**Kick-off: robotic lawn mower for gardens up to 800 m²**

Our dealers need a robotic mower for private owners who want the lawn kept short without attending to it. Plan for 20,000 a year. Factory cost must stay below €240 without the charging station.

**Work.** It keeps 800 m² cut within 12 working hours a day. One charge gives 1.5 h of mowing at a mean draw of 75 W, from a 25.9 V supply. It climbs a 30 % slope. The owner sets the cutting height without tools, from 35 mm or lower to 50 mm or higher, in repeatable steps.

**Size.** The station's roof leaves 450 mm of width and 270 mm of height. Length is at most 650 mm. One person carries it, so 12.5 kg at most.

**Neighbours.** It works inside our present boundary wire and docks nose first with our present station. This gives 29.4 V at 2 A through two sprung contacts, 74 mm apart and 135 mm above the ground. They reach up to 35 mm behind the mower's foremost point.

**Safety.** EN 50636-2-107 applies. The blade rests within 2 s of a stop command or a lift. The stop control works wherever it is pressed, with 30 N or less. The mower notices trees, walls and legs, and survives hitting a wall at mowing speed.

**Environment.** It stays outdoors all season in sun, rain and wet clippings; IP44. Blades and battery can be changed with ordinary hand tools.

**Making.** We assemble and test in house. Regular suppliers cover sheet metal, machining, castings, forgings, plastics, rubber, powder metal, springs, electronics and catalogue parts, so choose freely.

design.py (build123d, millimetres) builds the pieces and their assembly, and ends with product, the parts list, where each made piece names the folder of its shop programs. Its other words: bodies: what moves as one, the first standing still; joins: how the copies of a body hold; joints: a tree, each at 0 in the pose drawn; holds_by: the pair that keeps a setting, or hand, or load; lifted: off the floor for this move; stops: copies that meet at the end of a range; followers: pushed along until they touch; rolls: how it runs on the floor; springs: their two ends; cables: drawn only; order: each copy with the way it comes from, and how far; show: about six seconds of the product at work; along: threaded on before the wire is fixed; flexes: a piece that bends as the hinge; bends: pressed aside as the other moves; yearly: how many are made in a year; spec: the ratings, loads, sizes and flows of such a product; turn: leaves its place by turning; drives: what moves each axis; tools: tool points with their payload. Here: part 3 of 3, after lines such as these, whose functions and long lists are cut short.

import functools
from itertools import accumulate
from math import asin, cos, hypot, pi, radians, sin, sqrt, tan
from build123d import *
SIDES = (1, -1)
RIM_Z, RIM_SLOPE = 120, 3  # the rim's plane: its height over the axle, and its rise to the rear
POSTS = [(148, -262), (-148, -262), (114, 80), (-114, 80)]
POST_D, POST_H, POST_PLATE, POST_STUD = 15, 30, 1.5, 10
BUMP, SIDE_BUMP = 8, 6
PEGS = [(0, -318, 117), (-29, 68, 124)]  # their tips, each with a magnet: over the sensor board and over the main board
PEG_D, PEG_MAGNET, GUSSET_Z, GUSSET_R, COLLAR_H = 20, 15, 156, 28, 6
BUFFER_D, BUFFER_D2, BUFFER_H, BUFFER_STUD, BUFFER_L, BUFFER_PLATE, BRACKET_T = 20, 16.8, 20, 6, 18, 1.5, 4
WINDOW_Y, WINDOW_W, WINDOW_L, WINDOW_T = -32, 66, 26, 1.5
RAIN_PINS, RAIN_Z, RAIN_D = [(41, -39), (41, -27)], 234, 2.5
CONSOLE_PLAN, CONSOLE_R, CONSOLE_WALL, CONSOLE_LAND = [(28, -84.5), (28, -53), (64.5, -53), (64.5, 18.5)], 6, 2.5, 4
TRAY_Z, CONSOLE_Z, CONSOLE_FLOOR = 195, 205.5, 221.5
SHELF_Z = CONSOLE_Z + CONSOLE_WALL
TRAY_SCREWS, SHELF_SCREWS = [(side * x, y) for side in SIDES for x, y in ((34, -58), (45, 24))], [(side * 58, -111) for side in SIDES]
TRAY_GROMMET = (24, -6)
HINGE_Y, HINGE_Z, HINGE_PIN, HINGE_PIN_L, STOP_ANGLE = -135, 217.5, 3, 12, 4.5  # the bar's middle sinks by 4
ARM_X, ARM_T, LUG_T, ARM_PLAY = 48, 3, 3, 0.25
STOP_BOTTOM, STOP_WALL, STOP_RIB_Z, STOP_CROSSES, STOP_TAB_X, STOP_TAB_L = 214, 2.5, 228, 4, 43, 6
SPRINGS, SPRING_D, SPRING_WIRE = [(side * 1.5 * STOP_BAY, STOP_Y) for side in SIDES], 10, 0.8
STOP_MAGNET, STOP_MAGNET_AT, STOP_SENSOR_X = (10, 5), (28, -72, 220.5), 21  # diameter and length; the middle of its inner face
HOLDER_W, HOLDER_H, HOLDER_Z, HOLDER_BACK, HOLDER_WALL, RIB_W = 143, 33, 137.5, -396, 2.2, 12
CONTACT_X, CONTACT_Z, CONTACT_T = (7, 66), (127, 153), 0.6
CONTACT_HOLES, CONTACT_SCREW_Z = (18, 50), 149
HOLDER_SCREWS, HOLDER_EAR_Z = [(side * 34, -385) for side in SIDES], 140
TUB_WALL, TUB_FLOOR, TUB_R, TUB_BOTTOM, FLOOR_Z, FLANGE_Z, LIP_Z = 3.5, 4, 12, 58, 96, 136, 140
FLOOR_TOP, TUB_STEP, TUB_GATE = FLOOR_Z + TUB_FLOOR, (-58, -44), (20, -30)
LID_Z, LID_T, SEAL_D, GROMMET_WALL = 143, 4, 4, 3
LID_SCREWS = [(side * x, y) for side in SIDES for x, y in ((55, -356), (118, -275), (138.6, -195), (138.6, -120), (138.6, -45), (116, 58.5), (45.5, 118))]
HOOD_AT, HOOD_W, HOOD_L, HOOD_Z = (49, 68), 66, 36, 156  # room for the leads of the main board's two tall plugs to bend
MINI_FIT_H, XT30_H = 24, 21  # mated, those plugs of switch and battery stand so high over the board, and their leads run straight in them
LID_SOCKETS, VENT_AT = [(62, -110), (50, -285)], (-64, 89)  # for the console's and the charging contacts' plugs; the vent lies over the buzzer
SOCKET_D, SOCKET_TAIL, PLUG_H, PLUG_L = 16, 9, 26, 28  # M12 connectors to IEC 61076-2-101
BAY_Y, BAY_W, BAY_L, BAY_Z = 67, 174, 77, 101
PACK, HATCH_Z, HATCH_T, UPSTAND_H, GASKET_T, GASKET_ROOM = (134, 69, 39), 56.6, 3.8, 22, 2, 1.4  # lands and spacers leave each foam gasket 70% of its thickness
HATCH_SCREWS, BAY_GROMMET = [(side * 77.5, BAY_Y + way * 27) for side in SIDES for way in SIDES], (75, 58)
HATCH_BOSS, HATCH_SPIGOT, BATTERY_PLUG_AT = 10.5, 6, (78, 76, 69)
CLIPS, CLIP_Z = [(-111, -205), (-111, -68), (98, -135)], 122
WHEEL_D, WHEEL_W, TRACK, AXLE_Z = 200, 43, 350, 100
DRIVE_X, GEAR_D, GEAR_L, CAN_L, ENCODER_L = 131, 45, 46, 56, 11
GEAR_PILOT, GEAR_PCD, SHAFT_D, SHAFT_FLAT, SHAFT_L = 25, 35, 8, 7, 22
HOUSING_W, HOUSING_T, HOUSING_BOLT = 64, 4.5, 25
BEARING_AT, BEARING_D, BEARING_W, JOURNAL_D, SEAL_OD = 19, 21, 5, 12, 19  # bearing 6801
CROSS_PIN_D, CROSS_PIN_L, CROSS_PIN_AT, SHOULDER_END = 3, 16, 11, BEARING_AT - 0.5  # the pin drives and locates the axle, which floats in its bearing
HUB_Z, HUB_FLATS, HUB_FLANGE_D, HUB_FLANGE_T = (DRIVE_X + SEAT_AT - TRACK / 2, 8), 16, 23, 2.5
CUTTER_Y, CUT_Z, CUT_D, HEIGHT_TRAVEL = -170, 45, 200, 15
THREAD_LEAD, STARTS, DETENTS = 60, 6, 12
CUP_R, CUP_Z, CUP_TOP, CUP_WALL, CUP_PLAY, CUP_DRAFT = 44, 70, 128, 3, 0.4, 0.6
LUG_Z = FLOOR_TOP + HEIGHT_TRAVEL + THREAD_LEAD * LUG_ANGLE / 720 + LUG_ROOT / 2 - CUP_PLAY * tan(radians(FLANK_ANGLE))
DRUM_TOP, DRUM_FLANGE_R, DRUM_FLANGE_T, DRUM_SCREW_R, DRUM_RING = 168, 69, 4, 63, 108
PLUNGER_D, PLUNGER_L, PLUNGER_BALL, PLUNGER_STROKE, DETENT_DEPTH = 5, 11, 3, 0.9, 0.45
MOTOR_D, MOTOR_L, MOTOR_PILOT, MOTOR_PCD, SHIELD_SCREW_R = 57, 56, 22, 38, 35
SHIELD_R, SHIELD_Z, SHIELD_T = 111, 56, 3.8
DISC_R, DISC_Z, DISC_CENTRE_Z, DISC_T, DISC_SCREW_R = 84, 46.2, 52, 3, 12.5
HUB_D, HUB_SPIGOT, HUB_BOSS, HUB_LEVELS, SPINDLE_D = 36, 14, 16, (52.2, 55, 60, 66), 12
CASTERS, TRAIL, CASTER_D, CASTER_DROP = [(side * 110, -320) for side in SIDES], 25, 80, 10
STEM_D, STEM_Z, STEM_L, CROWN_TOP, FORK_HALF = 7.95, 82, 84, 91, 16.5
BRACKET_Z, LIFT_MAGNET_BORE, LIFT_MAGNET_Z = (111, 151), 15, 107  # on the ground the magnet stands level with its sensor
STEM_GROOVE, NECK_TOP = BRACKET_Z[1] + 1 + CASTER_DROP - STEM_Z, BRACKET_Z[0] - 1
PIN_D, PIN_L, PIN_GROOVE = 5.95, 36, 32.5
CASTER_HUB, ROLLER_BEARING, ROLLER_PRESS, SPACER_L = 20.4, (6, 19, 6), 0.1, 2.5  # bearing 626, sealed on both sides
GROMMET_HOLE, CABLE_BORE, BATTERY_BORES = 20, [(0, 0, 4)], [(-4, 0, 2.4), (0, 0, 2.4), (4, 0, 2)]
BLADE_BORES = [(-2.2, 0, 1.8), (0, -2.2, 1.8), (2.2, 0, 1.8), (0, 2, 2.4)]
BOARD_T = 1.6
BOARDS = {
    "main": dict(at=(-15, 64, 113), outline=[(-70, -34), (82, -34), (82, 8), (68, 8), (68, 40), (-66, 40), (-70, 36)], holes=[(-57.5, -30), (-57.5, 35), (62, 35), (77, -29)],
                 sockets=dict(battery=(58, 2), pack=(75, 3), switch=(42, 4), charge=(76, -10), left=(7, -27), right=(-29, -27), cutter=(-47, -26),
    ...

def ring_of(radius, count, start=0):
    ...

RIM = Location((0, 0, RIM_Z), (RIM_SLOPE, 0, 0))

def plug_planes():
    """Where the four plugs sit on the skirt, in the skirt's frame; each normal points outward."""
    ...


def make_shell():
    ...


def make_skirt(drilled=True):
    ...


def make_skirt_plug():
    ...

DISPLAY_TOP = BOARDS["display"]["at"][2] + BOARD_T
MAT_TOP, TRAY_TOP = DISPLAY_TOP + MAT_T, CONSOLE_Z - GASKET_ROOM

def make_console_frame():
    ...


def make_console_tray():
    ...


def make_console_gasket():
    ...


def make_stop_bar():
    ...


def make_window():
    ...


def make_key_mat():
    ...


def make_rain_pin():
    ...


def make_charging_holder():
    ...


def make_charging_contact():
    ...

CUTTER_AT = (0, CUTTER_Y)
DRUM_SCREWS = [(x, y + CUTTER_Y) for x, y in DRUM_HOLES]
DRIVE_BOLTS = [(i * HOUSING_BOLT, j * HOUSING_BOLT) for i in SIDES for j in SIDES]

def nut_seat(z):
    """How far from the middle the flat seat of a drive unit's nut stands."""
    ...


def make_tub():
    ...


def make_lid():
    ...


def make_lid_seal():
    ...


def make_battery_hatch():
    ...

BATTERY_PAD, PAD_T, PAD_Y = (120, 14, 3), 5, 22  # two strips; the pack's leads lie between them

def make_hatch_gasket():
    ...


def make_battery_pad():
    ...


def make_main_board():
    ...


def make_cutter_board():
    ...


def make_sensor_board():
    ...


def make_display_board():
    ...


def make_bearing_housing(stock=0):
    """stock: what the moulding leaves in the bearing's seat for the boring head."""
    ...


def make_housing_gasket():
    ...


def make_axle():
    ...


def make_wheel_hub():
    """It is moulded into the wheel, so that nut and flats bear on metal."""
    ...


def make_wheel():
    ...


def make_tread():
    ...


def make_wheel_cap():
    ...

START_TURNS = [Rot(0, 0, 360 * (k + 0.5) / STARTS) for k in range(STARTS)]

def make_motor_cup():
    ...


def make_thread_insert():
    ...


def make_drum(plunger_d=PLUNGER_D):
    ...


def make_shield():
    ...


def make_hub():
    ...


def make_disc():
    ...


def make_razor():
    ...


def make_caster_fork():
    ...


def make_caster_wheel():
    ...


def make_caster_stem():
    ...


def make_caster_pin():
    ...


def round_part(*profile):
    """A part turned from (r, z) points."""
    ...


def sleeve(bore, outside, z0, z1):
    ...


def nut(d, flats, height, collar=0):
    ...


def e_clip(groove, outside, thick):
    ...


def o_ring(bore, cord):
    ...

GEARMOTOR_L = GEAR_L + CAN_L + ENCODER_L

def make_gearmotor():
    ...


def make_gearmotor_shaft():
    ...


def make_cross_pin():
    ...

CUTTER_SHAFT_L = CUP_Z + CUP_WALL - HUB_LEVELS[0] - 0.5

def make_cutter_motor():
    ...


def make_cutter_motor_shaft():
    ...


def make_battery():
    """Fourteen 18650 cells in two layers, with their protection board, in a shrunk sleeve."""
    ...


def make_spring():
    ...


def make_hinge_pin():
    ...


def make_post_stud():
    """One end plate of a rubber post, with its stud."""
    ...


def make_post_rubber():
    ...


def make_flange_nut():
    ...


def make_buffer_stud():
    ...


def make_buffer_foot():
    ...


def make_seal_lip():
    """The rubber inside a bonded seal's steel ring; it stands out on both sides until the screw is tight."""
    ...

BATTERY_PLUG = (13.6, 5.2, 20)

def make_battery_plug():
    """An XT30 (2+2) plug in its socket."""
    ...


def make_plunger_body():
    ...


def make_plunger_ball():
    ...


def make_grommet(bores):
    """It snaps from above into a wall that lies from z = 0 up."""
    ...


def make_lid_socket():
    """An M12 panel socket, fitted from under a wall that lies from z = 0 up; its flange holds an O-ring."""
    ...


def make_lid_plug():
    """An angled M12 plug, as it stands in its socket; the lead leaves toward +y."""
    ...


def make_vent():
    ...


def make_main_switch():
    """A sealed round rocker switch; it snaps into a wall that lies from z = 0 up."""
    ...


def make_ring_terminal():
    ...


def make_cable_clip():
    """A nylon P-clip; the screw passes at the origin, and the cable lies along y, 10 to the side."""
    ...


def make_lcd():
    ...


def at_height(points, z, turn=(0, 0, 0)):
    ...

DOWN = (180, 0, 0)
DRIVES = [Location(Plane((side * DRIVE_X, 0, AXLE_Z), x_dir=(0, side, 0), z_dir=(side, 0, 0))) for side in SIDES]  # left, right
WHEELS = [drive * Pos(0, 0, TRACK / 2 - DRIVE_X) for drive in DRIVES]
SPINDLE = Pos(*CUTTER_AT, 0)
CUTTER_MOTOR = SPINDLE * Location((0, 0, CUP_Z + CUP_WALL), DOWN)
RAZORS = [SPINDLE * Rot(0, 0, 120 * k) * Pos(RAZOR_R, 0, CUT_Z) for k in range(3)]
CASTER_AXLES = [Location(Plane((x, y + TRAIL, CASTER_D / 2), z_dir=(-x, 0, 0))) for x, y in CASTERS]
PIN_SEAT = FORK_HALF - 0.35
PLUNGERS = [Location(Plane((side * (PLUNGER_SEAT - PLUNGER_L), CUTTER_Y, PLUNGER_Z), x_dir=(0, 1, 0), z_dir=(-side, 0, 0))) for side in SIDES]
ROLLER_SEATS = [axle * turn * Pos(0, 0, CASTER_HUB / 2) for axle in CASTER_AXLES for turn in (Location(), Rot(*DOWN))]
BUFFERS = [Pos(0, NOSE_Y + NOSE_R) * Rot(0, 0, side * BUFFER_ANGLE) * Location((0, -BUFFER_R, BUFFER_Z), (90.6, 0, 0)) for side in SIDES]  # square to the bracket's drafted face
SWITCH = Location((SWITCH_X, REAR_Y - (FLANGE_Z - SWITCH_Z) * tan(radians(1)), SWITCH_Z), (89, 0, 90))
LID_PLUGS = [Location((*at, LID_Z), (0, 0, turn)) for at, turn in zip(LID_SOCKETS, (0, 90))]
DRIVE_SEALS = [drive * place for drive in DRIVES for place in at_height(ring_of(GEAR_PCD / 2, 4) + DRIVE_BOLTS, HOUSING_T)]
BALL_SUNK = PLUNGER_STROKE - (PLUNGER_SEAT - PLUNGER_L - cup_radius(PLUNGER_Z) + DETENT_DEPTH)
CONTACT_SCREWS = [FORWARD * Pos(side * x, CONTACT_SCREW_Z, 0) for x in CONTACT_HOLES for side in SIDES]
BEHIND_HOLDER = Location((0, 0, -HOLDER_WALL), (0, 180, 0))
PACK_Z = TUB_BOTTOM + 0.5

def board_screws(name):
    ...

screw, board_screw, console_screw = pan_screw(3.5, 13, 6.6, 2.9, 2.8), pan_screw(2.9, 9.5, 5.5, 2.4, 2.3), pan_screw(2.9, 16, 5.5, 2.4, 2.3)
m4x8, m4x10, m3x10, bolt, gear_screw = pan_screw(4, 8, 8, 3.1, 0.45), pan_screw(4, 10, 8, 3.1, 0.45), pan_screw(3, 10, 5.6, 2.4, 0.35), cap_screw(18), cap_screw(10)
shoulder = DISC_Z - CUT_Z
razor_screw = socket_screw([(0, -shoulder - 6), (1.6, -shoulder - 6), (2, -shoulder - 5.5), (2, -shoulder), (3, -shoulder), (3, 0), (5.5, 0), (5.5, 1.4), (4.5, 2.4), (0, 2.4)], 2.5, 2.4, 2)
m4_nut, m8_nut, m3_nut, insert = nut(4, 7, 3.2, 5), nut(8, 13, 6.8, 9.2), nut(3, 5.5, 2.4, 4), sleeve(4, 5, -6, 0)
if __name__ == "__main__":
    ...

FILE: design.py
    m8_washer, m6_nut, flange_nut, socket_nut, socket_ring = sleeve(8.4, 24, 0, 2), nut(6, 10, 5.2), make_flange_nut(), nut(SOCKET_D, 19, 3), o_ring(SOCKET_D, 1.5)
    roller_inner, roller_outer = sleeve(ROLLER_BEARING[0], 10.2, 0, ROLLER_BEARING[2]), sleeve(10.6, ROLLER_BEARING[1], 0, ROLLER_BEARING[2])
    spacer, bump_magnet, stop_magnet, battery_pad = sleeve(6.2, 9, 0, SPACER_L), sleeve(0, PEG_MAGNET, 0, 3), sleeve(0, STOP_MAGNET[0], 0, STOP_MAGNET[1]), make_battery_pad()
    buffer_rubber, buffer_stud, cross_pin, hinge_pin, wheel_hub, lid_socket = make_buffer_foot(), make_buffer_stud(), make_cross_pin(), make_hinge_pin(), make_wheel_hub(), make_lid_socket()
    inner_ring, outer_ring = sleeve(JOURNAL_D, 14.9, 0, BEARING_W), sleeve(15.3, BEARING_D, 0, BEARING_W)
    shaft_seal = round_part((6, 3.6), (6, 4.4), (6.8, 5), (SEAL_OD / 2, 5), (SEAL_OD / 2, 0), (8.3, 0), (8.3, 3.6), (7.3, 3.6), (7, 0.8), (6, 1), (6, 1.8), (6.4, 2.6))
    bush = round_part((4.02, 1), (7.5, 1), (7.5, 0), (5, 0), (5, -8.2), (4.7, -9), (4.02, -9))
    lift_magnet, stem_clip, pin_clip, seal_ring, seal_lip = sleeve(LIFT_MAGNET_BORE, 30, 0, 3), e_clip(7, 14, 0.9), e_clip(5, 11, 0.7), sleeve(5.6, 7, 0, 1), make_seal_lip()
    plug, contact, rain_pin, spring, lid_plug, clip, terminal = make_skirt_plug(), make_charging_contact(), make_rain_pin(), make_spring(), make_lid_plug(), make_cable_clip(), make_ring_terminal()
    post_rubber, post_stud, plunger_body, plunger_ball, housing_gasket = make_post_rubber(), make_post_stud(), make_plunger_body(), make_plunger_ball(), make_housing_gasket()
    gearmotor, gearmotor_shaft, housing, axle = make_gearmotor(), make_gearmotor_shaft(), make_bearing_housing(), make_axle()
    wheel, tread, cap, thread_insert, razor = make_wheel(), make_tread(), make_wheel_cap(), make_thread_insert(), make_razor()
    fork, caster_wheel, stem, caster_pin = make_caster_fork(), make_caster_wheel(), make_caster_stem(), make_caster_pin()
    here = Location()
    assembly = Compound(children=[
        here * make_tub(),  # Tub-1
        here * make_lid(),  # Lid-1
        Pos(0, 0, (LIP_Z + LID_Z) / 2) * make_lid_seal(),  # Lid seal-1
        *[place * screw for place in at_height(LID_SCREWS, FLANGE_Z + 3)],  # Lid screw
        Pos(*VENT_AT, LID_Z) * make_vent(),  # Vent-1
        Pos(*VENT_AT, LID_Z + GROMMET_WALL + 0.55) * o_ring(11, 1.5),  # Vent O-ring-1
        LID_PLUGS[0] * lid_socket,  # Console socket-1
        LID_PLUGS[1] * lid_socket,  # Charge socket-1
        *[place * Pos(0, 0, -0.55) * socket_ring for place in LID_PLUGS],  # Socket O-ring
        *[place * Pos(0, 0, LID_T) * socket_nut for place in LID_PLUGS],  # Socket nut
        LID_PLUGS[0] * lid_plug,  # Console plug-1
        LID_PLUGS[1] * lid_plug,  # Charge plug-1
        Pos(*TRAY_GROMMET, TRAY_Z) * make_grommet(CABLE_BORE),  # Console grommet-1
        Pos(*BAY_GROMMET, BAY_Z) * make_grommet(BATTERY_BORES),  # Battery grommet-1
        Pos(*CUTTER_AT, DRUM_TOP - GROMMET_WALL) * make_grommet(BLADE_BORES),  # Blade grommet-1
        SWITCH * make_main_switch(),  # Main switch-1
        SWITCH * Pos(0, 0, -0.55) * o_ring(21, 1.5),  # Switch O-ring-1
        Pos(0, BAY_Y, PACK_Z) * make_battery(),  # Battery-1
        Pos(BATTERY_PLUG_AT) * make_battery_plug(),  # Battery plug-1
        *[Pos(0, BAY_Y + way * PAD_Y, BAY_Z - PAD_T) * battery_pad for way in SIDES],  # Battery pad
        Pos(0, BAY_Y, HATCH_Z) * make_hatch_gasket(),  # Hatch gasket-1
        here * make_battery_hatch(),  # Battery hatch-1
        *[place * screw for place in at_height(HATCH_SCREWS, HATCH_Z - HATCH_T, DOWN)],  # Hatch screw
        Pos(BOARDS["main"]["at"]) * make_main_board(),  # Main board-1
        Pos(BOARDS["cutter"]["at"]) * make_cutter_board(),  # Cutter board-1
        Pos(BOARDS["sensor"]["at"]) * make_sensor_board(),  # Sensor board-1
        Pos(BOARDS["display"]["at"]) * make_display_board(),  # Display board-1
        *[place * board_screw for name in BOARDS for place in board_screws(name)],  # Board screw
        *[place * clip for place in at_height(CLIPS, CLIP_Z)],  # Cable clip
        *[place * screw for place in at_height(CLIPS, CLIP_Z + 2.4)],  # Clip screw
        *[drive * gearmotor for drive in DRIVES],  # Gearmotor
        *[drive * gearmotor_shaft for drive in DRIVES],  # Gearmotor shaft
        *[drive * housing for drive in DRIVES],  # Bearing housing
        *[drive * Pos(0, 0, GASKET_ROOM - GASKET_T) * housing_gasket for drive in DRIVES],  # Housing gasket
        *[drive * Pos(0, 0, BEARING_AT) * outer_ring for drive in DRIVES],  # Bearing outer ring
        *[drive * Pos(0, 0, BEARING_AT) * inner_ring for drive in DRIVES],  # Bearing inner ring
        *[drive * Pos(0, 0, BEARING_AT + BEARING_W + 0.6) * shaft_seal for drive in DRIVES],  # Shaft seal
        *[drive * axle for drive in DRIVES],  # Axle
        *[drive * Location((0, 0, CROSS_PIN_AT), (0, 90, 0)) * cross_pin for drive in DRIVES],  # Cross pin
        *[place * seal_ring for place in DRIVE_SEALS],  # Seal ring
        *[place * seal_lip for place in DRIVE_SEALS],  # Seal lip
        *[drive * place * gear_screw for drive in DRIVES for place in at_height(ring_of(GEAR_PCD / 2, 4), HOUSING_T + 1)],  # Gearbox screw
        *[drive * place * bolt for drive in DRIVES for place in at_height(DRIVE_BOLTS, HOUSING_T + 1)],  # Housing bolt
        *[drive * Location((y, z, nut_seat(AXLE_Z + z) - DRIVE_X), (180, 0, 30)) * m4_nut for drive in DRIVES for y, z in DRIVE_BOLTS],  # Housing nut
        *[place * wheel_hub for place in WHEELS],  # Wheel hub
        *[place * wheel for place in WHEELS],  # Wheel
        *[place * tread for place in WHEELS],  # Tread
        *[place * Pos(0, 0, HUB_Z[1]) * m8_washer for place in WHEELS],  # Wheel washer
        *[place * Pos(0, 0, HUB_Z[1] + 2) * m8_nut for place in WHEELS],  # Wheel nut
        *[place * cap for place in WHEELS],  # Wheel cap
        SPINDLE * make_drum(),  # Drum-1
        SPINDLE * Pos(0, 0, FLOOR_TOP + 0.75) * o_ring(DRUM_RING, 2),  # Drum O-ring-1
        *[place * screw for place in at_height(DRUM_SCREWS, FLOOR_TOP + DRUM_FLANGE_T)],  # Drum screw
        *[SPINDLE * turn * thread_insert for turn in START_TURNS],  # Thread insert
        *[place * plunger_body for place in PLUNGERS],  # Detent body
        *[place * Pos(0, 0, PLUNGER_STROKE - PLUNGER_BALL / 2 - BALL_SUNK) * plunger_ball for place in PLUNGERS],  # Detent ball
        SPINDLE * make_motor_cup(),  # Motor cup-1
        CUTTER_MOTOR * make_cutter_motor(),  # Cutter motor-1
        CUTTER_MOTOR * make_cutter_motor_shaft(),  # Cutter shaft-1
        *[SPINDLE * place * m4x10 for place in at_height(ring_of(MOTOR_PCD / 2, 4, 45), CUP_Z, DOWN)],  # Motor screw
        SPINDLE * make_shield(),  # Shield-1
        *[SPINDLE * place * screw for place in at_height(ring_of(SHIELD_SCREW_R, 3, 90), CUP_Z - SHIELD_T, DOWN)],  # Shield screw
        SPINDLE * make_hub(),  # Hub-1
        SPINDLE * Pos(0, 0, HUB_LEVELS[0] - 1) * sleeve(4.3, 12, 0, 1),  # Hub washer-1
        SPINDLE * Location((0, 0, HUB_LEVELS[0] - 1), DOWN) * m4x10,  # Hub screw-1
        SPINDLE * make_disc(),  # Disc-1
        *[SPINDLE * place * m4x8 for place in at_height(ring_of(DISC_SCREW_R, 3, 60), DISC_CENTRE_Z, DOWN)],  # Disc screw
        *[place * Location((0, 0, shoulder), DOWN) * insert for place in RAZORS],  # Razor insert
        *[place * razor for place in RAZORS],  # Razor
        *[place * Rot(*DOWN) * razor_screw for place in RAZORS],  # Razor screw
        *[place * bush for place in at_height(CASTERS, BRACKET_Z[1]) + at_height(CASTERS, BRACKET_Z[0], DOWN)],  # Bush
        *[place * fork for place in at_height(CASTERS, 0)],  # Caster fork
        *[place * stem for place in at_height(CASTERS, STEM_Z)],  # Caster stem
        *[place * stem_clip for place in at_height(CASTERS, STEM_Z + STEM_GROOVE)],  # Stem clip
        *[place * lift_magnet for place in at_height(CASTERS, LIFT_MAGNET_Z)],  # Lift magnet
        *[place * caster_wheel for place in CASTER_AXLES],  # Caster wheel
        *[place * Rot(*DOWN) * roller_outer for place in ROLLER_SEATS],  # Roller outer ring
        *[place * Rot(*DOWN) * roller_inner for place in ROLLER_SEATS],  # Roller inner ring
        *[place * spacer for place in ROLLER_SEATS],  # Roller spacer
        *[place * Pos(0, 0, -PIN_SEAT) * caster_pin for place in CASTER_AXLES],  # Caster pin
        *[place * Pos(0, 0, PIN_GROOVE - PIN_SEAT) * pin_clip for place in CASTER_AXLES],  # Pin clip
        *[place * post_rubber for place in at_height(POSTS, FLANGE_Z)],  # Post rubber
        *[place * post_stud for place in at_height(POSTS, FLANGE_Z) + at_height(POSTS, FLANGE_Z + POST_H, DOWN)],  # Post stud
        *[place * flange_nut for place in at_height(POSTS, FLANGE_Z - TUB_WALL, DOWN)],  # Post nut
        *[place * insert for place in at_height(POSTS, FLANGE_Z + POST_H, DOWN)],  # Post insert
        *[place * Rot(180, 0, 0) * buffer_rubber for place in BUFFERS],  # Buffer rubber
        *[place * Rot(180, 0, 0) * buffer_stud for place in BUFFERS],  # Buffer stud
        *[place * Location((0, 0, -BRACKET_T - 0.08), (180, 0, 30)) * m6_nut for place in BUFFERS],  # Buffer nut
        here * make_shell(),  # Shell-1
        RIM * make_skirt(),  # Skirt-1
        *[RIM * Location(plane) * plug for plane in plug_planes()],  # Skirt plug
        *[Pos(tip) * bump_magnet for tip in PEGS],  # Bump magnet
        here * make_charging_holder(),  # Charging holder-1
        *[place * screw for place in at_height(HOLDER_SCREWS, HOLDER_EAR_Z, DOWN)],  # Holder screw
        *[place * contact for place in (CONTACT_SCREWS[0], CONTACT_SCREWS[1] * Location((0, 0, CONTACT_T), (0, 180, 0)))],  # Charging contact
        *[place * Pos(0, 0, CONTACT_T) * m3x10 for place in CONTACT_SCREWS],  # Contact screw
        *[place * BEHIND_HOLDER * terminal for place in CONTACT_SCREWS[:2]],  # Ring terminal
        *[place * BEHIND_HOLDER * Pos(0, 0, 0.8 * (k < 2)) * m3_nut for k, place in enumerate(CONTACT_SCREWS)],  # Contact nut
        here * make_console_frame(),  # Console frame-1
        here * make_console_tray(),  # Console tray-1
        Pos(0, 0, TRAY_TOP) * make_console_gasket(),  # Console gasket-1
        *[place * console_screw for place in at_height(TRAY_SCREWS, TRAY_TOP - CONSOLE_WALL, DOWN) + at_height(SHELF_SCREWS, CONSOLE_Z, DOWN)],  # Console screw
        here * make_window(),  # Window-1
        here * make_key_mat(),  # Key mat-1
        Pos(0, WINDOW_Y, DISPLAY_TOP) * make_lcd(),  # LCD-1
        *[place * rain_pin for place in at_height(RAIN_PINS, RAIN_Z)],  # Rain pin
        here * make_stop_bar(),  # Stop bar-1
        *[Location((side * STOP_MAGNET_AT[0], *STOP_MAGNET_AT[1:]), (0, 90 * side, 0)) * stop_magnet for side in SIDES],  # Stop magnet
        *[Location((side * (ARM_X - HINGE_PIN_L / 2), HINGE_Y, HINGE_Z), (0, 90 * side, 0)) * hinge_pin for side in SIDES],  # Hinge pin
        *[place * spring for place in at_height(SPRINGS, SHELF_Z)],  # Stop spring
    ])


# ---------------------------------------------------------------- the product

def copies(name, count, first=1):
    return [f"{name}-{k}" for k in range(first, first + count)]


def made(folder, material, finish, **more):
    return {"folder": folder, "material": material, "finish": finish, **more}


def bought(name, material, finish, grams, **more):
    return {"bought": name, "material": material, "finish": finish, "grams": grams, **more}


def stainless(name):
    return {"bought": name, "material": "stainless steel 304", "finish": "stainless steel"}


def threaded(d, pitch, start, end, male=False):
    return {"male": male, "d": d, "pitch": pitch, "from": list(start), "to": list(end)}


def put(names, way=None, travel=30, **more):
    step = {"put": [names] if isinstance(names, str) else names, **more}
    return {**step, "from": list(way), "travel": travel} if way else step


UP, BELOW, AHEAD, BACK, LEFT, RIGHT = (0, 0, 1), (0, 0, -1), (0, -1, 0), (0, 1, 0), (1, 0, 0), (-1, 0, 0)
HANDS = (("left", 1, LEFT), ("right", 2, RIGHT))
ORANGE, BLACK = "#f7891e plastic", "black plastic"
GEARMOTOR = "planetary gear motor 45 mm, 24 V 2.5 A, 100:1, 56 rpm, 2.5 N m, with Hall encoder, shaft 8 with a cross hole of 3"
CUTTER_MOTOR_NAME = "brushless motor 57 mm, 24 V 80 W, 3000 rpm, with Hall sensors and thermistor, shaft 12 stepped to 8"
POST_NAME = "rubber buffer mount 15 x 30 M4, two studs 10 mm, 40 Shore A"
BUFFER_NAME = "polyurethane rubber foot with stud 20 x 20, M6 x 18, 80 Shore A, 160 N/mm"
ROLLER_NAME = "sealed ball bearing 626 2RS, 6 x 19 x 6"
PLUNGER_NAME = "ball plunger M5 x 11 with slotted head, stainless, heavy spring 15 to 22 N, with sealing patch"
SEAL_NAME = "bonded seal M4, 4.5 x 7 x 1, stainless and nitrile"
CONNECTORS = (("Console", "8 pins, 30 V, 2 A"), ("Charge", "4 pins, 250 V, 4 A"))
LOCKED = "with locking patch"
QUARTER_TURN = 360 * HEIGHT_TRAVEL / THREAD_LEAD


def drive_unit_steps(n, out):
    inward, tangent = [-v for v in out], (0, out[0], 0)
    seals = [put([f"Seal ring-{k}", f"Seal lip-{k}"], out, 30) for k in range(8 * n - 7, 8 * n + 1)]
    return [
        {"group": f"housing {n}", "steps": [put(f"Bearing housing-{n}"), put(f"Shaft seal-{n}", inward, 40), put([f"Bearing outer ring-{n}", f"Bearing inner ring-{n}"], inward, 35),
                                            put(f"Housing gasket-{n}", inward, 10)]},
        {"group": f"drive {n}", "steps": [put([f"Gearmotor-{n}", f"Gearmotor shaft-{n}"]), put(f"Axle-{n}", out, 25), put(f"Cross pin-{n}", tangent, 20), put(f"@housing {n}", out, 70),
                                          *seals[:4], put(copies("Gearbox screw", 4, 4 * n - 3), out, 40)]},
        put(f"@drive {n}", out, 150),
        *seals[4:], put(copies("Housing bolt", 4, 4 * n - 3), out, 40),
        *[put(copies("Housing nut", 2, 4 * n - 3 + k), path=[[-14 * out[0], 0, 0], [0, way * 4 * out[0], 0], [0, 0, 75]]) for k, way in ((0, 1), (2, -1))],
    ]


def caster_steps(n, out):
    inward = [-v for v in out]
    return [
        {"group": f"roller {n}", "steps": [put(f"Caster wheel-{n}"), *[put(pieces, way, 12) for k, way in ((2 * n - 1, inward), (2 * n, out))
                                                                        for pieces in ([f"Roller outer ring-{k}", f"Roller inner ring-{k}"], f"Roller spacer-{k}")]]},
        {"group": f"caster {n}", "steps": [put(f"Caster fork-{n}"), put(f"Caster stem-{n}", BELOW, 140), put(f"Lift magnet-{n}", UP, 65), put(f"@roller {n}", BELOW, 55),
                                           put(f"Caster pin-{n}", out, 40), put(f"Pin clip-{n}", BELOW, 15)]},
        put(f"@caster {n}", BELOW, 70),
        put(f"Stem clip-{n}", RIGHT, 15),
    ]


def wheel_steps(n, out):
    return [
        {"group": f"wheel {n}", "steps": [put(f"Wheel hub-{n}"), put(f"Wheel-{n}", out, 35), put(f"Tread-{n}", out, 50)]},  # wheel and tread are moulded on, not pushed on
        put(f"@wheel {n}", out, 60), put(f"Wheel washer-{n}", out, 25), put(f"Wheel nut-{n}", out, 25), put(f"Wheel cap-{n}", out, 30),
    ]


def buffer_steps(n):
    """The nut drops between the bracket's cheeks, and the buffer is then turned tight by hand."""
    return [{"group": f"buffer {n}", "steps": [put([f"Buffer stud-{n}", f"Buffer rubber-{n}"]), put(f"Buffer nut-{n}", -Plane(BUFFERS[n - 1]).z_dir, 20)]},
            put(f"@buffer {n}", Plane(BUFFERS[n - 1]).y_dir, 32)]


def cable(d, colour, *corners, bodies=("chassis",)):
    """A lead laid round corners, each a bend of 3.6 diameters' radius. bodies: what carries the first corners; the last one carries the rest."""
    points = [Vector(corner) for corner in corners]
    ways = [(b - a).normalized() for a, b in zip(points, points[1:])]
    stations = [(0, points[0], ways[0])]
    for k, (come, go) in enumerate(zip(ways, ways[1:]), 1):
        reach = 3.6 * d * tan(radians(come.get_angle(go) / 2))
        stations += [(k, points[k] - come * reach, come), (k, points[k] + go * reach, go)]
    stations.append((len(ways), points[-1], ways[-1]))
    through = [[bodies[min(k, len(bodies) - 1)], [round(v, 1) for v in at], [round(v, 3) for v in way]] for k, at, way in stations]
    return {"d": d, "finish": f"{colour} rubber", "through": through}


def socket(board_name, name, height, dx=0, dy=0):
    """The mouth of a socket on a board."""
    (x, y, z), (u, v) = BOARDS[board_name]["at"], BOARDS[board_name]["sockets"][name]
    return (x + u + dx, y + v + dy, z - height if board_name == "display" else z + BOARD_T + height)


def over(at, z):
    return (*at[:2], z)


def over_board(height):
    return BOARDS["main"]["at"][2] + BOARD_T + height


def down_to(at, z):
    return [over(at, z), at]


def up_from(at, z):
    return [at, over(at, z)]


def plug_end(k, beyond=0, aside=0):
    """A point on the line along which a lead leaves one of the lid's plugs."""
    return (LID_PLUGS[k] * Pos(aside, PLUG_L + beyond, PLUG_H)).position


def battery_leads(bore, colour, end, z):
    """The pack's lead runs over the pack, and the mower's hangs in a loop, so that pack and plug both come out of the bay before they are parted."""
    (dx, _, d), (x, y, low) = bore, BATTERY_PLUG_AT
    x, lane, top, turn = x + dx, y + 0.7 * dx, (PACK_Z + PACK[2] + BAY_Z) / 2, -PACK[0] / 2 - 10
    through = (BAY_GROMMET[0] + dx, BAY_GROMMET[1])
    return [cable(d, colour, (-PACK[0] / 2, lane, top - 19), (turn, lane, top - 19), (turn, lane, top), (x, lane, top), (x, y, low + BATTERY_PLUG[2])),
            cable(d, colour, (x, y, low), (x, y, low - 8.8), (*through, low - 8.8), (*through, z), *down_to(end, z))]


def switch_lead(side):
    tab = lambda along: tuple((SWITCH * Pos(0, -3.5 * side, along)).position)
    z = over_board(MINI_FIT_H + 10.2 + 1.4 * side)
    return cable(2.4, "red", tab(22), *up_from(tab(32.5 - side), z), *down_to(socket("main", "switch", 12, dx=-2.75 * side), z))


def charge_leads(colour, side):
    """From a contact to its plug in a loop on the lid, so that the shell can be raised and unplugged; and from the socket to the main board."""
    x, y, tail = side * CONTACT_HOLES[0], HOLDER_BACK + HOLDER_WALL + 2.1, (LID_SOCKETS[1][0] + 1.3 * side, LID_SOCKETS[1][1], LID_Z - SOCKET_TAIL)
    loop = [(u, v, LID_Z + LID_T + 4 + side) for u, v in ((-25, -356), (-72, -340), (-88, -300), (-60, -262))]
    clipped = [(CLIPS[2][0] - 10 + 0.95 * side, CLIPS[2][1] + along, CLIP_Z + 3.2) for along in (-16, 16)]
    return [cable(1.8, colour, (x, y, CONTACT_SCREW_Z - 15), (x, y, 125), (x, -371, 125), (x, -371, loop[0][2] + 4), *loop[side < 0:], plug_end(1, 30, side), plug_end(1, 0, side),
                  bodies=("shell", "shell", "shell", "chassis")),
            cable(1.8, colour, *up_from(tail, 126.5), (86 + side, -225, 127), *clipped, (88 + side, -40, 130 - side), (88 + side, 15, 130 - side),
                  *down_to(socket("main", "charge", 10, dy=-3.96 * side), 132 - 0.8 * side))]


def wheel_leads(hand, side):
    tail = side * (DRIVE_X - GEARMOTOR_L)
    leads = [cable(1.6, colour, (tail, 9 + 3 * k, 108), (side * 11, 9 + 3 * k, 108), (side * 11, 9 + 3 * k, 129 + k), *down_to(socket("main", hand, 7, dx=1.25 * k), 129 + k))
             for colour, k in (("red", -1), ("black", 1))]
    return [*leads, cable(3, "grey", (tail, -6, 98), (side * 5, -6, 98), (side * 5, -6, 134), *down_to(socket("main", f"{hand}_encoder", 6), 134))]


def blade_lead(bore, colour, lift, end, bearing):
    """From the blade motor in a loose coil to the drum's grommet, then down between drum and dome at the bearing."""
    shift, d, out = (*bore[:2], lift), bore[2], ring_of(56, 1, bearing)[0]
    coil = [(22, 0, 139), (0, 27, 141), (-29, 0, 145), (-8, -28, 149), (0, 0, 150), (0, 0, 179), (*out, 179), (*out, 130)]
    coil = [Vector(point) + shift + (*CUTTER_AT, 0) for point in coil]
    return cable(d, colour, (coil[0].X, coil[0].Y, CUP_Z + CUP_WALL + MOTOR_L), *coil, *down_to(end, coil[-1].Z), bodies=("cup", "cup", "cup", "chassis"))


CLIP_RUN = [(CLIPS[0][0] - 10, y, CLIP_Z + 3.2) for y in (CLIPS[1][1] + 12, CLIPS[0][1] - 16)]
CONSOLE_PLUG, DISPLAY_PLUG = socket("main", "console", 2.8, dy=-6), socket("display", "main", 2.8, dx=8)
CONSOLE_LOOP = [(15, 50, HOOD_Z + 3), (50, 92, HOOD_Z + 3), (88, 55, HOOD_Z + 3), (80, -5, 150)]

# Harness
HARNESS = [
    *battery_leads(BATTERY_BORES[0], "black", socket("main", "battery", 10, dy=-2.5), over_board(XT30_H + 9)),
    *battery_leads(BATTERY_BORES[1], "red", socket("main", "battery", 10, dy=2.5), over_board(XT30_H + 12)),
    *battery_leads(BATTERY_BORES[2], "grey", socket("main", "pack", 6), 129),
    *[lead for colour, side in (("red", 1), ("black", -1)) for lead in (
        switch_lead(side), *charge_leads(colour, side),
        cable(2, colour, *up_from(socket("main", "cutter", 10, dx=-1.98 * side), 133), *down_to(socket("cutter", "power", 10, dx=-1.98 * side), 133)))],
    *wheel_leads("left", 1), *wheel_leads("right", -1),
    cable(3.2, "grey", *up_from(socket("main", "cutter_signal", 6), 134), *down_to(socket("cutter", "signal", 6), 132)),
    *[blade_lead(BLADE_BORES[k + 1], colour, -1.9 * k, socket("cutter", "phases", 10, dx=3.96 * k), 180 - 5 * k) for colour, k in (("yellow", -1), ("green", 0), ("blue", 1))],
    blade_lead(BLADE_BORES[3], "grey", 3.5, socket("cutter", "halls", 6), 150),
    cable(4, "white", *up_from(socket("main", "sensor", 6), 135.5), (-116, 14, 135.5), (-118, -28, 135.5), *CLIP_RUN, (-80, -278, 127), *down_to(socket("sensor", "main", 6), 129)),
    cable(4, "black", DISPLAY_PLUG, over(TRAY_GROMMET, DISPLAY_PLUG[2]), over(TRAY_GROMMET, 168), *CONSOLE_LOOP, plug_end(0, 35), plug_end(0), bodies=("shell", "shell", "shell", "chassis")),
    cable(4, "black", *up_from(over(LID_SOCKETS[0], LID_Z - SOCKET_TAIL), CONSOLE_PLUG[2]), (CONSOLE_PLUG[0], -45, CONSOLE_PLUG[2]), CONSOLE_PLUG),
]

product = {
    "name": "Robotic lawn mower",
    "yearly": 20000,
    "pieces": {
        "Shell": made("shell", "ASA", ORANGE),
        "Skirt": made("skirt", "PP", BLACK),
        "Skirt plug": made("skirt_plug", "PP", BLACK),
        "Console frame": made("console_frame", "ASA", "#22262c plastic"),
        "Console tray": made("console_tray", "ASA", BLACK),
        "Console gasket": made("console_gasket", "foam", "black foam"),
        "Stop bar": made("stop_bar", "ASA", "#e41e26 plastic"),
        "Window": made("window", "PC", "clear"),
        "Key mat": made("key_mat", "rubber EPDM", "dark grey rubber"),
        "Rain pin": made("rain_pin", "brass C260", "nickel"),
        "Charging holder": made("charging_holder", "ASA", BLACK),
        "Charging contact": made("charging_contact", "phosphor bronze", "nickel"),
        "Tub": made("tub", "PA6-GF30", BLACK),
        "Lid": made("lid", "PA6-GF30", BLACK),
        "Lid seal": made("lid_seal", "rubber EPDM", "light grey rubber"),
        "Battery hatch": made("battery_hatch", "PA6-GF30", BLACK),
        "Hatch gasket": made("hatch_gasket", "foam", "black foam"),
        "Battery pad": made("battery_pad", "foam", "dark grey foam"),
        "Main board": made("main_board", "FR4", "green"),
        "Cutter board": made("cutter_board", "FR4", "green"),
        "Sensor board": made("sensor_board", "FR4", "green"),
        "Display board": made("display_board", "FR4", "green"),
        "Bearing housing": made("bearing_housing", "PA6-GF30", BLACK),
        "Housing gasket": made("housing_gasket", "foam", "black foam"),
        "Axle": made("axle", "stainless steel 303", "stainless steel"),
        "Wheel hub": made("wheel_hub", "sintered stainless steel", "stainless steel"),
        "Wheel": made("wheel", "PA6-GF30", BLACK),
        "Tread": made("tread", "TPE", "black rubber"),
        "Wheel cap": made("wheel_cap", "PP", BLACK),
        "Drum": made("drum", "PA6-GF30", "dark grey plastic"),
        "Thread insert": made("thread_insert", "acetal (POM)", "white plastic"),
        "Motor cup": made("motor_cup", "PA6-GF30", BLACK),
        "Shield": made("shield", "PA6-GF30", BLACK),
        "Hub": made("hub", "sintered stainless steel", "stainless steel"),
        "Disc": made("disc", "PA6-GF30", "dark grey plastic"),
        "Razor": made("razor", "stainless steel 420", "stainless steel"),
        "Caster fork": made("caster_fork", "PA6-GF30", BLACK),
        "Caster wheel": made("caster_wheel", "PA6-GF30", BLACK),
        "Caster stem": made("caster_stem", "stainless steel 304", "stainless steel"),
        "Caster pin": made("caster_pin", "stainless steel 304", "stainless steel"),
        "Stop spring": made("stop_spring", "stainless steel 304", "stainless steel"),
        "Gearmotor": bought(GEARMOTOR, "steel and zinc", "dark grey steel", 888, threads=[threaded(4, 0.7, (*at, 0), (*at, -8)) for at in ring_of(GEAR_PCD / 2, 4)]),
        "Gearmotor shaft": bought(GEARMOTOR, "steel C45", "steel", 12),
        "Cutter motor": bought(CUTTER_MOTOR_NAME, "steel and aluminium", "dark grey steel", 820, threads=[threaded(4, 0.7, (*at, 0), (*at, -9)) for at in ring_of(MOTOR_PCD / 2, 4, 45)]),
        "Cutter shaft": bought(CUTTER_MOTOR_NAME, "stainless steel 420", "steel", 10, threads=[threaded(4, 0.7, (0, 0, CUTTER_SHAFT_L), (0, 0, CUTTER_SHAFT_L - 12))]),
        "Battery": bought("lithium-ion battery pack 7S2P 18650, 25.9 V 5.2 Ah, with protection board and thermistor", "cells", "blue plastic", 900),
        "Battery plug": bought("XT30 (2+2) plug and socket, mated, 15 A and two signal contacts", "PA6", "yellow plastic", 3),
        "Main switch": bought("sealed round rocker switch, hole 20, on-off, 16 A", "PA6", BLACK, 7),
        "LCD": bought("graphic LCD module 128 x 32, I2C, 3.3 V, with backlight frame", "glass", "dark grey plastic", 16),
        "Vent": bought("snap-in membrane vent, hole 10", "PA6", BLACK, 1),
        **{f"{name} grommet": bought(f"push-in sealing grommet, hole 20, for a 3 mm wall, moulded onto {leads}", "rubber", "black rubber", 3, flexible=True)
           for name, leads in (("Console", "a cable of 4"), ("Battery", "two leads of 2.4 and one of 2"), ("Blade", "three leads of 1.8 and one of 2.4"))},
        **{f"{name} socket": bought(f"circular connector M12 A, {pins}, panel, rear mount, IP67, with lead", "PA6", BLACK, 6,
                                    threads=[threaded(SOCKET_D, 1.5, (0, 0, 0), (0, 0, 10), True), threaded(12, 1, (0, 0, 10), (0, 0, 1))]) for name, pins in CONNECTORS},
        **{f"{name} plug": bought(f"circular cable plug M12 A, {pins}, angled, IP67, moulded onto its lead", "PA6", BLACK, 9,
                                  threads=[threaded(12, 1, (0, 0, 10), (0, 0, 1.6), True)]) for name, pins in CONNECTORS},
        "Socket nut": bought("lock nut M16 x 1.5, 19 across flats, for a circular connector", "brass, nickel plated", "nickel", 2.8, threads=[threaded(SOCKET_D, 1.5, (0, 0, 0), (0, 0, 3))]),
        "Cable clip": bought("nylon P-clip 4 mm, 10 wide", "PA6", "white plastic", 0.6),
        "Ring terminal": bought("uninsulated crimp eyelet for M3, 1 mm2", "copper", "tin", 0.6),
        "Post rubber": bought(POST_NAME, "rubber", "black rubber", 5.4, flexible=True),
        "Post stud": bought(POST_NAME, "zinc steel", "zinc steel", 2.9, threads=[threaded(4, 0.7, (0, 0, 0), (0, 0, -POST_STUD), True)]),
        "Post nut": bought("serrated flange nut M4, class 8, zinc plated", "steel, class 8", "zinc steel", 1.46, threads=[threaded(4, 0.7, (0, 0, 0), (0, 0, 4.6))]),  # it runs on freely, so the rubber isn't wound up
        "Buffer rubber": bought(BUFFER_NAME, "rubber", "black rubber", 5.92),
        "Buffer stud": bought(BUFFER_NAME, "zinc steel", "zinc steel", 6.35, threads=[threaded(BUFFER_STUD, 1, (0, 0, 0), (0, 0, BUFFER_L), True)]),
        "Detent body": bought(PLUNGER_NAME, "stainless steel 303", "stainless steel", 2.3, threads=[threaded(PLUNGER_D, 0.8, (0, 0, -PLUNGER_L), (0, 0, 0), True)]),
        "Detent ball": bought(PLUNGER_NAME, "hardened steel", "hardened steel", 0.11),
        "Cross pin": bought("slotted spring pin ISO 8752 3 x 16, heavy duty, 6.32 kN", "spring steel", "oiled spring steel", 0.53, flexible=True),
        "Roller spacer": bought("nylon spacer 6.2 x 9 x 2.5", "PA6", "white plastic", 0.1),
        "Bush": bought("flanged plain bush 8 x 10 x 10, flange 15, plastic", "PA6", "dark grey plastic", 0.55),
        "Shaft seal": bought("rotary shaft seal 12 x 19 x 5, type AS, nbr", "rubber", "black rubber", 2),
        "Bearing outer ring": {"bought": "BEARING 6801"},
        "Bearing inner ring": {"bought": "BEARING 6801"},
        "Roller outer ring": bought(ROLLER_NAME, "bearing steel 100Cr6", "steel", 6),
        "Roller inner ring": bought(ROLLER_NAME, "bearing steel 100Cr6", "steel", 2.4),
        "Seal ring": bought(SEAL_NAME, "stainless steel 304", "stainless steel", 0.11),
        "Seal lip": bought(SEAL_NAME, "rubber", "black rubber", 0.01),
        "Vent O-ring": {"bought": "ORING 11x1.5"},
        "Switch O-ring": {"bought": "ORING 21x1.5"},
        "Socket O-ring": {"bought": "ORING 16x1.5"},
        "Drum O-ring": {"bought": "ORING 108x2"},
        "Lift magnet": bought("ring magnet 30 x 15 x 3, magnetised along, neodymium", "neodymium", "nickel", 12),
        "Bump magnet": {"bought": "MAGNET 15x3"},
        "Stop magnet": {"bought": "MAGNET 10x5"},
        "Razor screw": bought(f"low-head shoulder screw M4 x 6, shoulder 6 x 1.2, stainless, {LOCKED}", "stainless steel 304", "stainless steel", 2.3,
                              threads=[threaded(4, 0.7, (0, 0, CUT_Z - DISC_Z), (0, 0, CUT_Z - DISC_Z - 6), True)]),
        "Hub washer": bought("large washer ISO 7093 M4, stainless", "stainless steel 304", "stainless steel", 0.8),
        **{name: {"bought": "INSERT M4x6"} for name in ("Razor insert", "Post insert")},
        **{f"{name} screw": stainless("TAPPING 3.5x13") for name in ("Lid", "Hatch", "Clip", "Drum", "Shield", "Holder")},
        "Board screw": stainless("TAPPING 2.9x9.5"),
        **{f"{name} screw": stainless(f"ISO7045 M4x10 {LOCKED}") for name in ("Motor", "Hub")},
        "Disc screw": stainless(f"ISO7045 M4x8 {LOCKED}"),
        "Console screw": stainless("TAPPING 2.9x16"),
        "Contact screw": stainless("ISO7045 M3x10"),
        "Contact nut": stainless("ISO10511 M3"),
        "Gearbox screw": stainless(f"ISO4762 M4x10 {LOCKED}"),
        "Housing bolt": stainless("ISO4762 M4x18"),
        "Housing nut": stainless("ISO10511 M4"),
        "Buffer nut": stainless("ISO4032 M6"),
        "Hinge pin": stainless("ISO2338 3x12"),
        "Wheel nut": stainless("ISO7040 M8"),
        "Wheel washer": bought("large washer ISO 7093 M8, stainless", "stainless steel 304", "stainless steel", 6.3),
        "Stem clip": stainless("DIN6799 7"),
        "Pin clip": stainless("DIN6799 5"),
    },
    "bodies": {
        "chassis": ["Tub-1"],
        "shell": ["Shell-1", "Skirt-1", *copies("Skirt plug", 4), *copies("Bump magnet", 2), *copies("Post insert", 4), *copies("Post stud", 4, 5), "Charging holder-1", *copies("Holder screw", 2),
                  *copies("Charging contact", 2), *copies("Contact screw", 4), *copies("Contact nut", 4), *copies("Ring terminal", 2), "Console frame-1", "Console tray-1", "Console gasket-1", *copies("Hinge pin", 2),
                  *copies("Console screw", 6), "Window-1", "Key mat-1", "LCD-1", *copies("Rain pin", 2), "Display board-1", *copies("Board screw", 4, 13), "Console grommet-1", *copies("Stop spring", 2)],
        "stop bar": ["Stop bar-1", *copies("Stop magnet", 2)],
        **{f"{hand} wheel": [f"{name}-{n}" for name in ("Wheel", "Wheel hub", "Tread", "Wheel cap", "Wheel washer", "Wheel nut", "Axle", "Cross pin", "Gearmotor shaft", "Bearing inner ring")] for hand, n, _ in HANDS},
        "cup": ["Motor cup-1", "Cutter motor-1", *copies("Motor screw", 4), "Shield-1", *copies("Shield screw", 3)],
        **{f"{hand} detent": [f"Detent ball-{n}"] for hand, n, _ in HANDS},
        "disc": ["Disc-1", "Cutter shaft-1", "Hub-1", "Hub washer-1", "Hub screw-1", *copies("Disc screw", 3), *copies("Razor insert", 3), *copies("Razor screw", 3)],
        **{f"razor {n}": [f"Razor-{n}"] for n in (1, 2, 3)},
        **{f"{hand} fork": [f"{name}-{n}" for name in ("Caster fork", "Caster stem", "Stem clip", "Lift magnet", "Caster pin", "Pin clip")]
           + copies("Roller inner ring", 2, 2 * n - 1) + copies("Roller spacer", 2, 2 * n - 1) for hand, n, _ in HANDS},
        **{f"{hand} caster": [f"Caster wheel-{n}", *copies("Roller outer ring", 2, 2 * n - 1)] for hand, n, _ in HANDS},
    },
    "joins": [
        *[[plug, wall, "snap"] for plug in copies("Skirt plug", 4) for wall in ("Shell-1", "Skirt-1")],  # the barbs catch behind the shell's tab, and the head holds the skirt
        *[[insert, "Shell-1", "press"] for insert in copies("Post insert", 4)],  # knurled, and set hot
        *[[insert, "Disc-1", "press"] for insert in copies("Razor insert", 3)],  # knurled, and set hot
        *[[bush, "Tub-1", "glue"] for bush in copies("Bush", 4)],
        *[[ring, f"Caster wheel-{n}", "press"] for n in (1, 2) for ring in copies("Roller outer ring", 2, 2 * n - 1)],
        *[[copy, holder, how] for name, holder, how in (("Hinge pin", "Console frame-1", "press"), ("Stop magnet", "Stop bar-1", "glue"), ("Bump magnet", "Shell-1", "glue"), ("Battery pad", "Tub-1", "glue"))
          for copy in copies(name, 2)],
        ["Console grommet-1", "Console tray-1", "snap"], ["Battery grommet-1", "Tub-1", "snap"], ["Blade grommet-1", "Drum-1", "snap"],
        *[[pin, other, how] for pin in copies("Rain pin", 2) for other, how in (("Console frame-1", "glue"), ("Display board-1", "solder"))],
        *[[f"{a}-{n}", f"{b}-{n}", how] for n in (1, 2) for a, b, how in (
            ("Cross pin", "Axle", "press"), ("Cross pin", "Gearmotor shaft", "press"), ("Wheel", "Wheel hub", "overmould"),
            ("Tread", "Wheel", "overmould"), ("Wheel cap", "Wheel", "snap"), ("Shaft seal", "Bearing housing", "press"), ("Bearing outer ring", "Bearing housing", "press"),
            ("Housing gasket", "Bearing housing", "glue"), ("Caster stem", "Caster fork", "press"), ("Lift magnet", "Caster fork", "glue"))],
        ["Vent-1", "Lid-1", "snap"], ["Main switch-1", "Tub-1", "snap"], ["Console gasket-1", "Console tray-1", "glue"], ["Hatch gasket-1", "Battery hatch-1", "glue"],
        ["Window-1", "Console frame-1", "glue"], ["Key mat-1", "Console frame-1", "glue"], ["LCD-1", "Display board-1", "solder"],
    ],
    "joints": [
        *[{"name": f"{hand} drive", "type": "hinge", "on": "chassis", "moves": f"{hand} wheel", "at": [out[0] * TRACK / 2, 0, AXLE_Z], "axis": LEFT} for hand, _, out in HANDS],
        {"name": "height", "type": "screw", "on": "chassis", "moves": "cup", "at": [*CUTTER_AT, LUG_Z], "axis": UP, "pitch": THREAD_LEAD, "range": [-QUARTER_TURN, QUARTER_TURN],
         "holds_by": ["Detent ball-1", "Motor cup-1"]},  # the opposite ball holds half of it
        *[{"name": f"{hand} detent", "type": "slide", "on": "chassis", "moves": f"{hand} detent", "at": list(PLUNGERS[n - 1].position), "axis": out, "range": [-BALL_SUNK, PLUNGER_STROKE - BALL_SUNK]} for hand, n, out in HANDS],
        {"name": "cutter", "type": "hinge", "on": "cup", "moves": "disc", "at": [*CUTTER_AT, CUP_Z], "axis": UP},
        *[{"name": f"razor {k + 1}", "type": "hinge", "on": "disc", "moves": f"razor {k + 1}", "at": list(place.position), "axis": UP} for k, place in enumerate(RAZORS)],
        *[{"name": f"{hand} swivel", "type": "turn-slide", "on": "chassis", "moves": f"{hand} fork", "at": [*CASTERS[n - 1], BRACKET_Z[0]], "axis": UP,
           "range": {"slide": [-CASTER_DROP, 0], "turn": [-180, 180]}, "lifted": True, "holds_by": "load"} for hand, n, _ in HANDS],
        *[{"name": f"{hand} roller", "type": "hinge", "on": f"{hand} fork", "moves": f"{hand} caster", "at": list(CASTER_AXLES[n - 1].position), "axis": LEFT} for hand, n, _ in HANDS],
        # The shell floats on all four posts, and sideways too
        {"name": "bump", "type": "slide", "on": "chassis", "moves": "shell", "at": [*POSTS[0], FLANGE_Z + POST_H / 2], "axis": BACK, "range": [-BUMP, BUMP], "flexes": "Post rubber-1"},
        {"name": "stop", "type": "hinge", "on": "shell", "moves": "stop bar", "at": [0, HINGE_Y, HINGE_Z], "axis": RIGHT, "range": [0, STOP_ANGLE]},
    ],
    "stops": [
        {"joint": "height", "at": -QUARTER_TURN, "between": ["Motor cup-1", "Tub-1"]},
        {"joint": "height", "at": QUARTER_TURN, "between": ["Motor cup-1", "Drum-1"]},
        *[{"joint": "bump", "at": side * BUMP, "between": ["Shell-1", "Lid-1"]} for side in SIDES],
        {"joint": "stop", "at": 0, "between": ["Stop bar-1", "Shell-1"]},
        {"joint": "stop", "at": STOP_ANGLE, "between": ["Stop bar-1", "Console frame-1"]},
        *[{"joint": f"{hand} swivel.slide", "at": -CASTER_DROP, "between": [f"Stem clip-{n}", f"Bush-{n}"]} for hand, n, _ in HANDS],
        *[{"joint": f"{hand} swivel.slide", "at": 0, "between": [f"Caster fork-{n}", f"Bush-{n + 2}"]} for hand, n, _ in HANDS],
    ],
    "followers": [{"joint": f"{hand} detent", "between": [f"Detent ball-{n}", "Motor cup-1"], "toward": -1} for hand, n, _ in HANDS],
    "bends": [[buffer, "Shell-1"] for buffer in copies("Buffer rubber", 2)],
    "springs": [
        *[{"copy": f"Stop spring-{k + 1}", "from": ["shell", [*at, SHELF_Z]], "to": ["stop bar", [*at, STOP_RIB_Z]]} for k, at in enumerate(SPRINGS)],
        *[{"copy": f"Post rubber-{k + 1}", "from": ["chassis", [*at, FLANGE_Z + POST_PLATE]], "to": ["shell", [*at, FLANGE_Z + POST_H - POST_PLATE]]} for k, at in enumerate(POSTS)],
    ],
    "rolls": {"along": AHEAD, "wheels": [*[[f"{hand} drive", f"Tread-{n}"] for hand, n, _ in HANDS], *[[f"{hand} roller", f"Caster wheel-{n}"] for hand, n, _ in HANDS]]},
    "drives": [
        *[{"joint": f"{hand} drive", "by": [f"Gearmotor-{n}", f"Gearmotor shaft-{n}"], "rated": 2.5, "peak": 5, "speed": 336, "brake": False} for hand, n, _ in HANDS],
        {"joint": "cutter", "by": ["Cutter motor-1", "Cutter shaft-1"], "rated": 0.25, "peak": 0.38, "speed": 18000, "brake": False},
    ],
    "tools": [{"on": "Disc-1", "at": [*CUTTER_AT, CUT_Z], "payload_kg": 0}],
    # Rails
    #   Pack, 25.9 V (29.4 V charged), 12 A at peak: battery leads with their plug, 15 A fuse, main switch and its leads. Its thermistor reaches the processor by the same plug.
    #   Dock, 29.4 V, 2 A: charge leads and their M12 plug, 3 A fuse, a transistor that the processor switches, a shunt with its monitor, and a diode. It also feeds the 5 V converter.
    #   Motor rail, 25.9 V, 11.5 A at peak: from the pack through the 16 A relay on the main board. With the relay open, 100 ohm and a 0.1 A self-resetting fuse keep the rail charged
    #   and the bridges braking; the processor reads the rail, and so finds a welded contact.
    #   5 V, 0.5 A: step-down converter on the main board; encoders, buzzer and console. 3.3 V, 0.1 A: regulator behind it; processor, stop latches, tilt sensor and sensor board.
    #   5 V, 30 mA: regulator on the cutter board; its controller and the blade motor's Hall sensors.
    # Drives, sensors and stop
    #   Each wheel motor, 2.5 A at peak: a DRV8870 on the main board, by its motor leads. Each encoder: a timer of the processor, by its encoder cable. No brakes: the bridges short the windings.
    #   Blade motor, 6.5 A at peak: the bridge on the cutter board, by the phase leads and the Hall cable; that board has the cutter's power leads and signal cable.
    #   The motor's thermistor reaches the processor by the Hall cable and the signal cable; the mower slows or rests when the motor runs hot.
    #   Two boundary coils and two lift sensors: analogue inputs of the processor, by the sensor cable. Two three-axis bump sensors, on sensor board and main board: I2C.
    #   Keys, LCD and rain pins: by the console cable and its M12 plug.
    #   Stop bar: two magnets and two Hall switches, by the console cable; a lost magnet or a broken wire reads as stop. Each channel clears a latch, which only a start by hand sets again.
    #   Channel A drops the relay of all three motors, and channel B brakes blade and wheels, both without the processor.
    #   Tilt sensor: its own switching output clears both latches too, without the processor.
    "cables": HARNESS,
    "order": [
        put("Tub-1"),
        put(copies("Bush", 2), UP, 15), put(copies("Bush", 2, 3), BELOW, 15), put("Switch O-ring-1", BACK, 10), put("Main switch-1", -Plane(SWITCH).z_dir, 30), put("Battery grommet-1", UP, 10),
        *buffer_steps(1), *buffer_steps(2),
        *[step for _, n, out in HANDS for step in drive_unit_steps(n, out)],
        {"group": "cup", "steps": [put("Motor cup-1"), put(["Cutter motor-1", "Cutter shaft-1"], UP, 80), put(copies("Motor screw", 4), BELOW, 25)]},
        {"group": "height unit", "steps": [put("Drum-1"), put("Blade grommet-1", UP, 10), put(copies("Thread insert", STARTS), BELOW, 50),
                                           put("@cup", BELOW, 35, lead=THREAD_LEAD, at=[*CUTTER_AT, 0]), put("Drum O-ring-1", BELOW, 55),
                                           *[put([f"Detent body-{n}", f"Detent ball-{n}"], out, 20) for _, n, out in HANDS]]},
        put("@height unit", UP, 100), put(copies("Drum screw", 6), UP, 20),
        *[step for _, n, out in HANDS for step in caster_steps(n, out)],
        put(["Main board-1", "Cutter board-1", "Sensor board-1"], UP, 45), put(copies("Board screw", 12), UP, 15),
        put(copies("Cable clip", len(CLIPS)), UP, 25), put(copies("Clip screw", len(CLIPS)), UP, 20),
        put(copies("Battery pad", 2), BELOW, 50), put(["Battery-1", "Battery plug-1"], BELOW, 50),  # one half of the plug comes with the harness, the other with the pack
        {"group": "hatch", "steps": [put("Battery hatch-1"), put("Hatch gasket-1", UP, 15)]},
        put("@hatch", BELOW, 30), put(copies("Hatch screw", 4), BELOW, 20),
        {"group": "lid", "steps": [put("Lid-1"), put("Lid seal-1", BELOW, 35), put("Vent O-ring-1", UP, 12), put("Vent-1", UP, 12),
                                   put(copies("Socket O-ring", 2), BELOW, 12), put(["Console socket-1", "Charge socket-1"], BELOW, 20), put(copies("Socket nut", 2), UP, 12)]},
        put("@lid", UP, 70), put(copies("Lid screw", len(LID_SCREWS)), UP, 20),
        {"group": "stop bar", "steps": [put("Stop bar-1"), put(copies("Stop magnet", 2), BELOW, 15)]},
        {"group": "display", "steps": [put("Display board-1"), put("LCD-1", UP, 10)]},
        {"group": "console", "steps": [put("Console frame-1"), put("Window-1", UP, 8), put("Key mat-1", BELOW, 30), put(copies("Rain pin", 2), UP, 25), put(copies("Stop spring", 2), UP, 20), put("@stop bar", UP, 25),
                                       *[put(f"Hinge pin-{n}", out, 15) for _, n, out in HANDS], put("@display", BELOW, 30), put(copies("Board screw", 4, 13), BELOW, 20)]},
        {"group": "tray", "steps": [put("Console tray-1"), put("Console grommet-1", UP, 15), put("Console gasket-1", UP, 10)]},
        {"group": "holder", "steps": [put("Charging holder-1"), put(copies("Charging contact", 2), AHEAD, 25), put(copies("Contact screw", 4), AHEAD, 30),
                                      put(copies("Ring terminal", 2), BACK, 20), put(copies("Contact nut", 4), BACK, 20)]},
        {"group": "shell", "steps": [put("Shell-1"), put(copies("Post insert", 4) + copies("Bump magnet", 2), BELOW, 12), put("@console", BELOW, 140), put("@tray", BELOW, 120), put(copies("Console screw", 6), BELOW, 20),
                                     put("@holder", BELOW, 70), put(copies("Holder screw", 2), BELOW, 20), put("Skirt-1", (0, sin(radians(RIM_SLOPE)), -cos(radians(RIM_SLOPE))), 40),
                                     *[put(f"Skirt plug-{k + 1}", plane.z_dir.rotate(Axis.X, RIM_SLOPE), 15) for k, plane in enumerate(plug_planes())],
                                     *[put([f"Post stud-{n + 4}", f"Post rubber-{n}", f"Post stud-{n}"], BELOW, 15) for n in (1, 2, 3, 4)]]},
        put(["Console plug-1", "Charge plug-1"], UP, 15),  # they come on the shell's leads, and are plugged in before it is lowered
        put("@shell", UP, 150), put(copies("Post nut", 4), BELOW, 15),
        *[step for _, n, out in HANDS for step in wheel_steps(n, out)],
        put("Shield-1", BELOW, 30), put(copies("Shield screw", 3), BELOW, 20),
        put("Hub-1", BELOW, 20), put("Hub washer-1", BELOW, 10), put("Hub screw-1", BELOW, 15),
        {"group": "disc", "steps": [put("Disc-1"), put(copies("Razor insert", 3), BELOW, 10), put(copies("Razor", 3), BELOW, 10), put(copies("Razor screw", 3), BELOW, 12)]},
        put("@disc", BELOW, 20), put(copies("Disc screw", 3), BELOW, 15),
    ],
    "show": [
        {"move": {"height": -60}, "seconds": 0.8},
        {"move": {"roll": 450, "cutter": 2160}, "seconds": 2, "steady": True},
        {"move": {"bump": BUMP, "cutter": 2520}, "seconds": 0.3, "steady": True},
        {"move": {"roll": 300, "bump": 0, "cutter": 3600}, "seconds": 1, "steady": True},
        {"move": {"left drive": 150, "right drive": -150, "left swivel.turn": -70, "right swivel.turn": -110, "cutter": 5040}, "seconds": 1.3, "steady": True},
        {"move": {"stop": STOP_ANGLE, "cutter": 5400}, "seconds": 0.4},
        {"move": {"stop": 0, "height": 60}, "seconds": 0.8},
    ],
    "spec": {"grams": 11000, "size": [400, 570, 240], "volts": 25.9, "watts": 75, "ip": 44, "run_hours": 1.5},
}
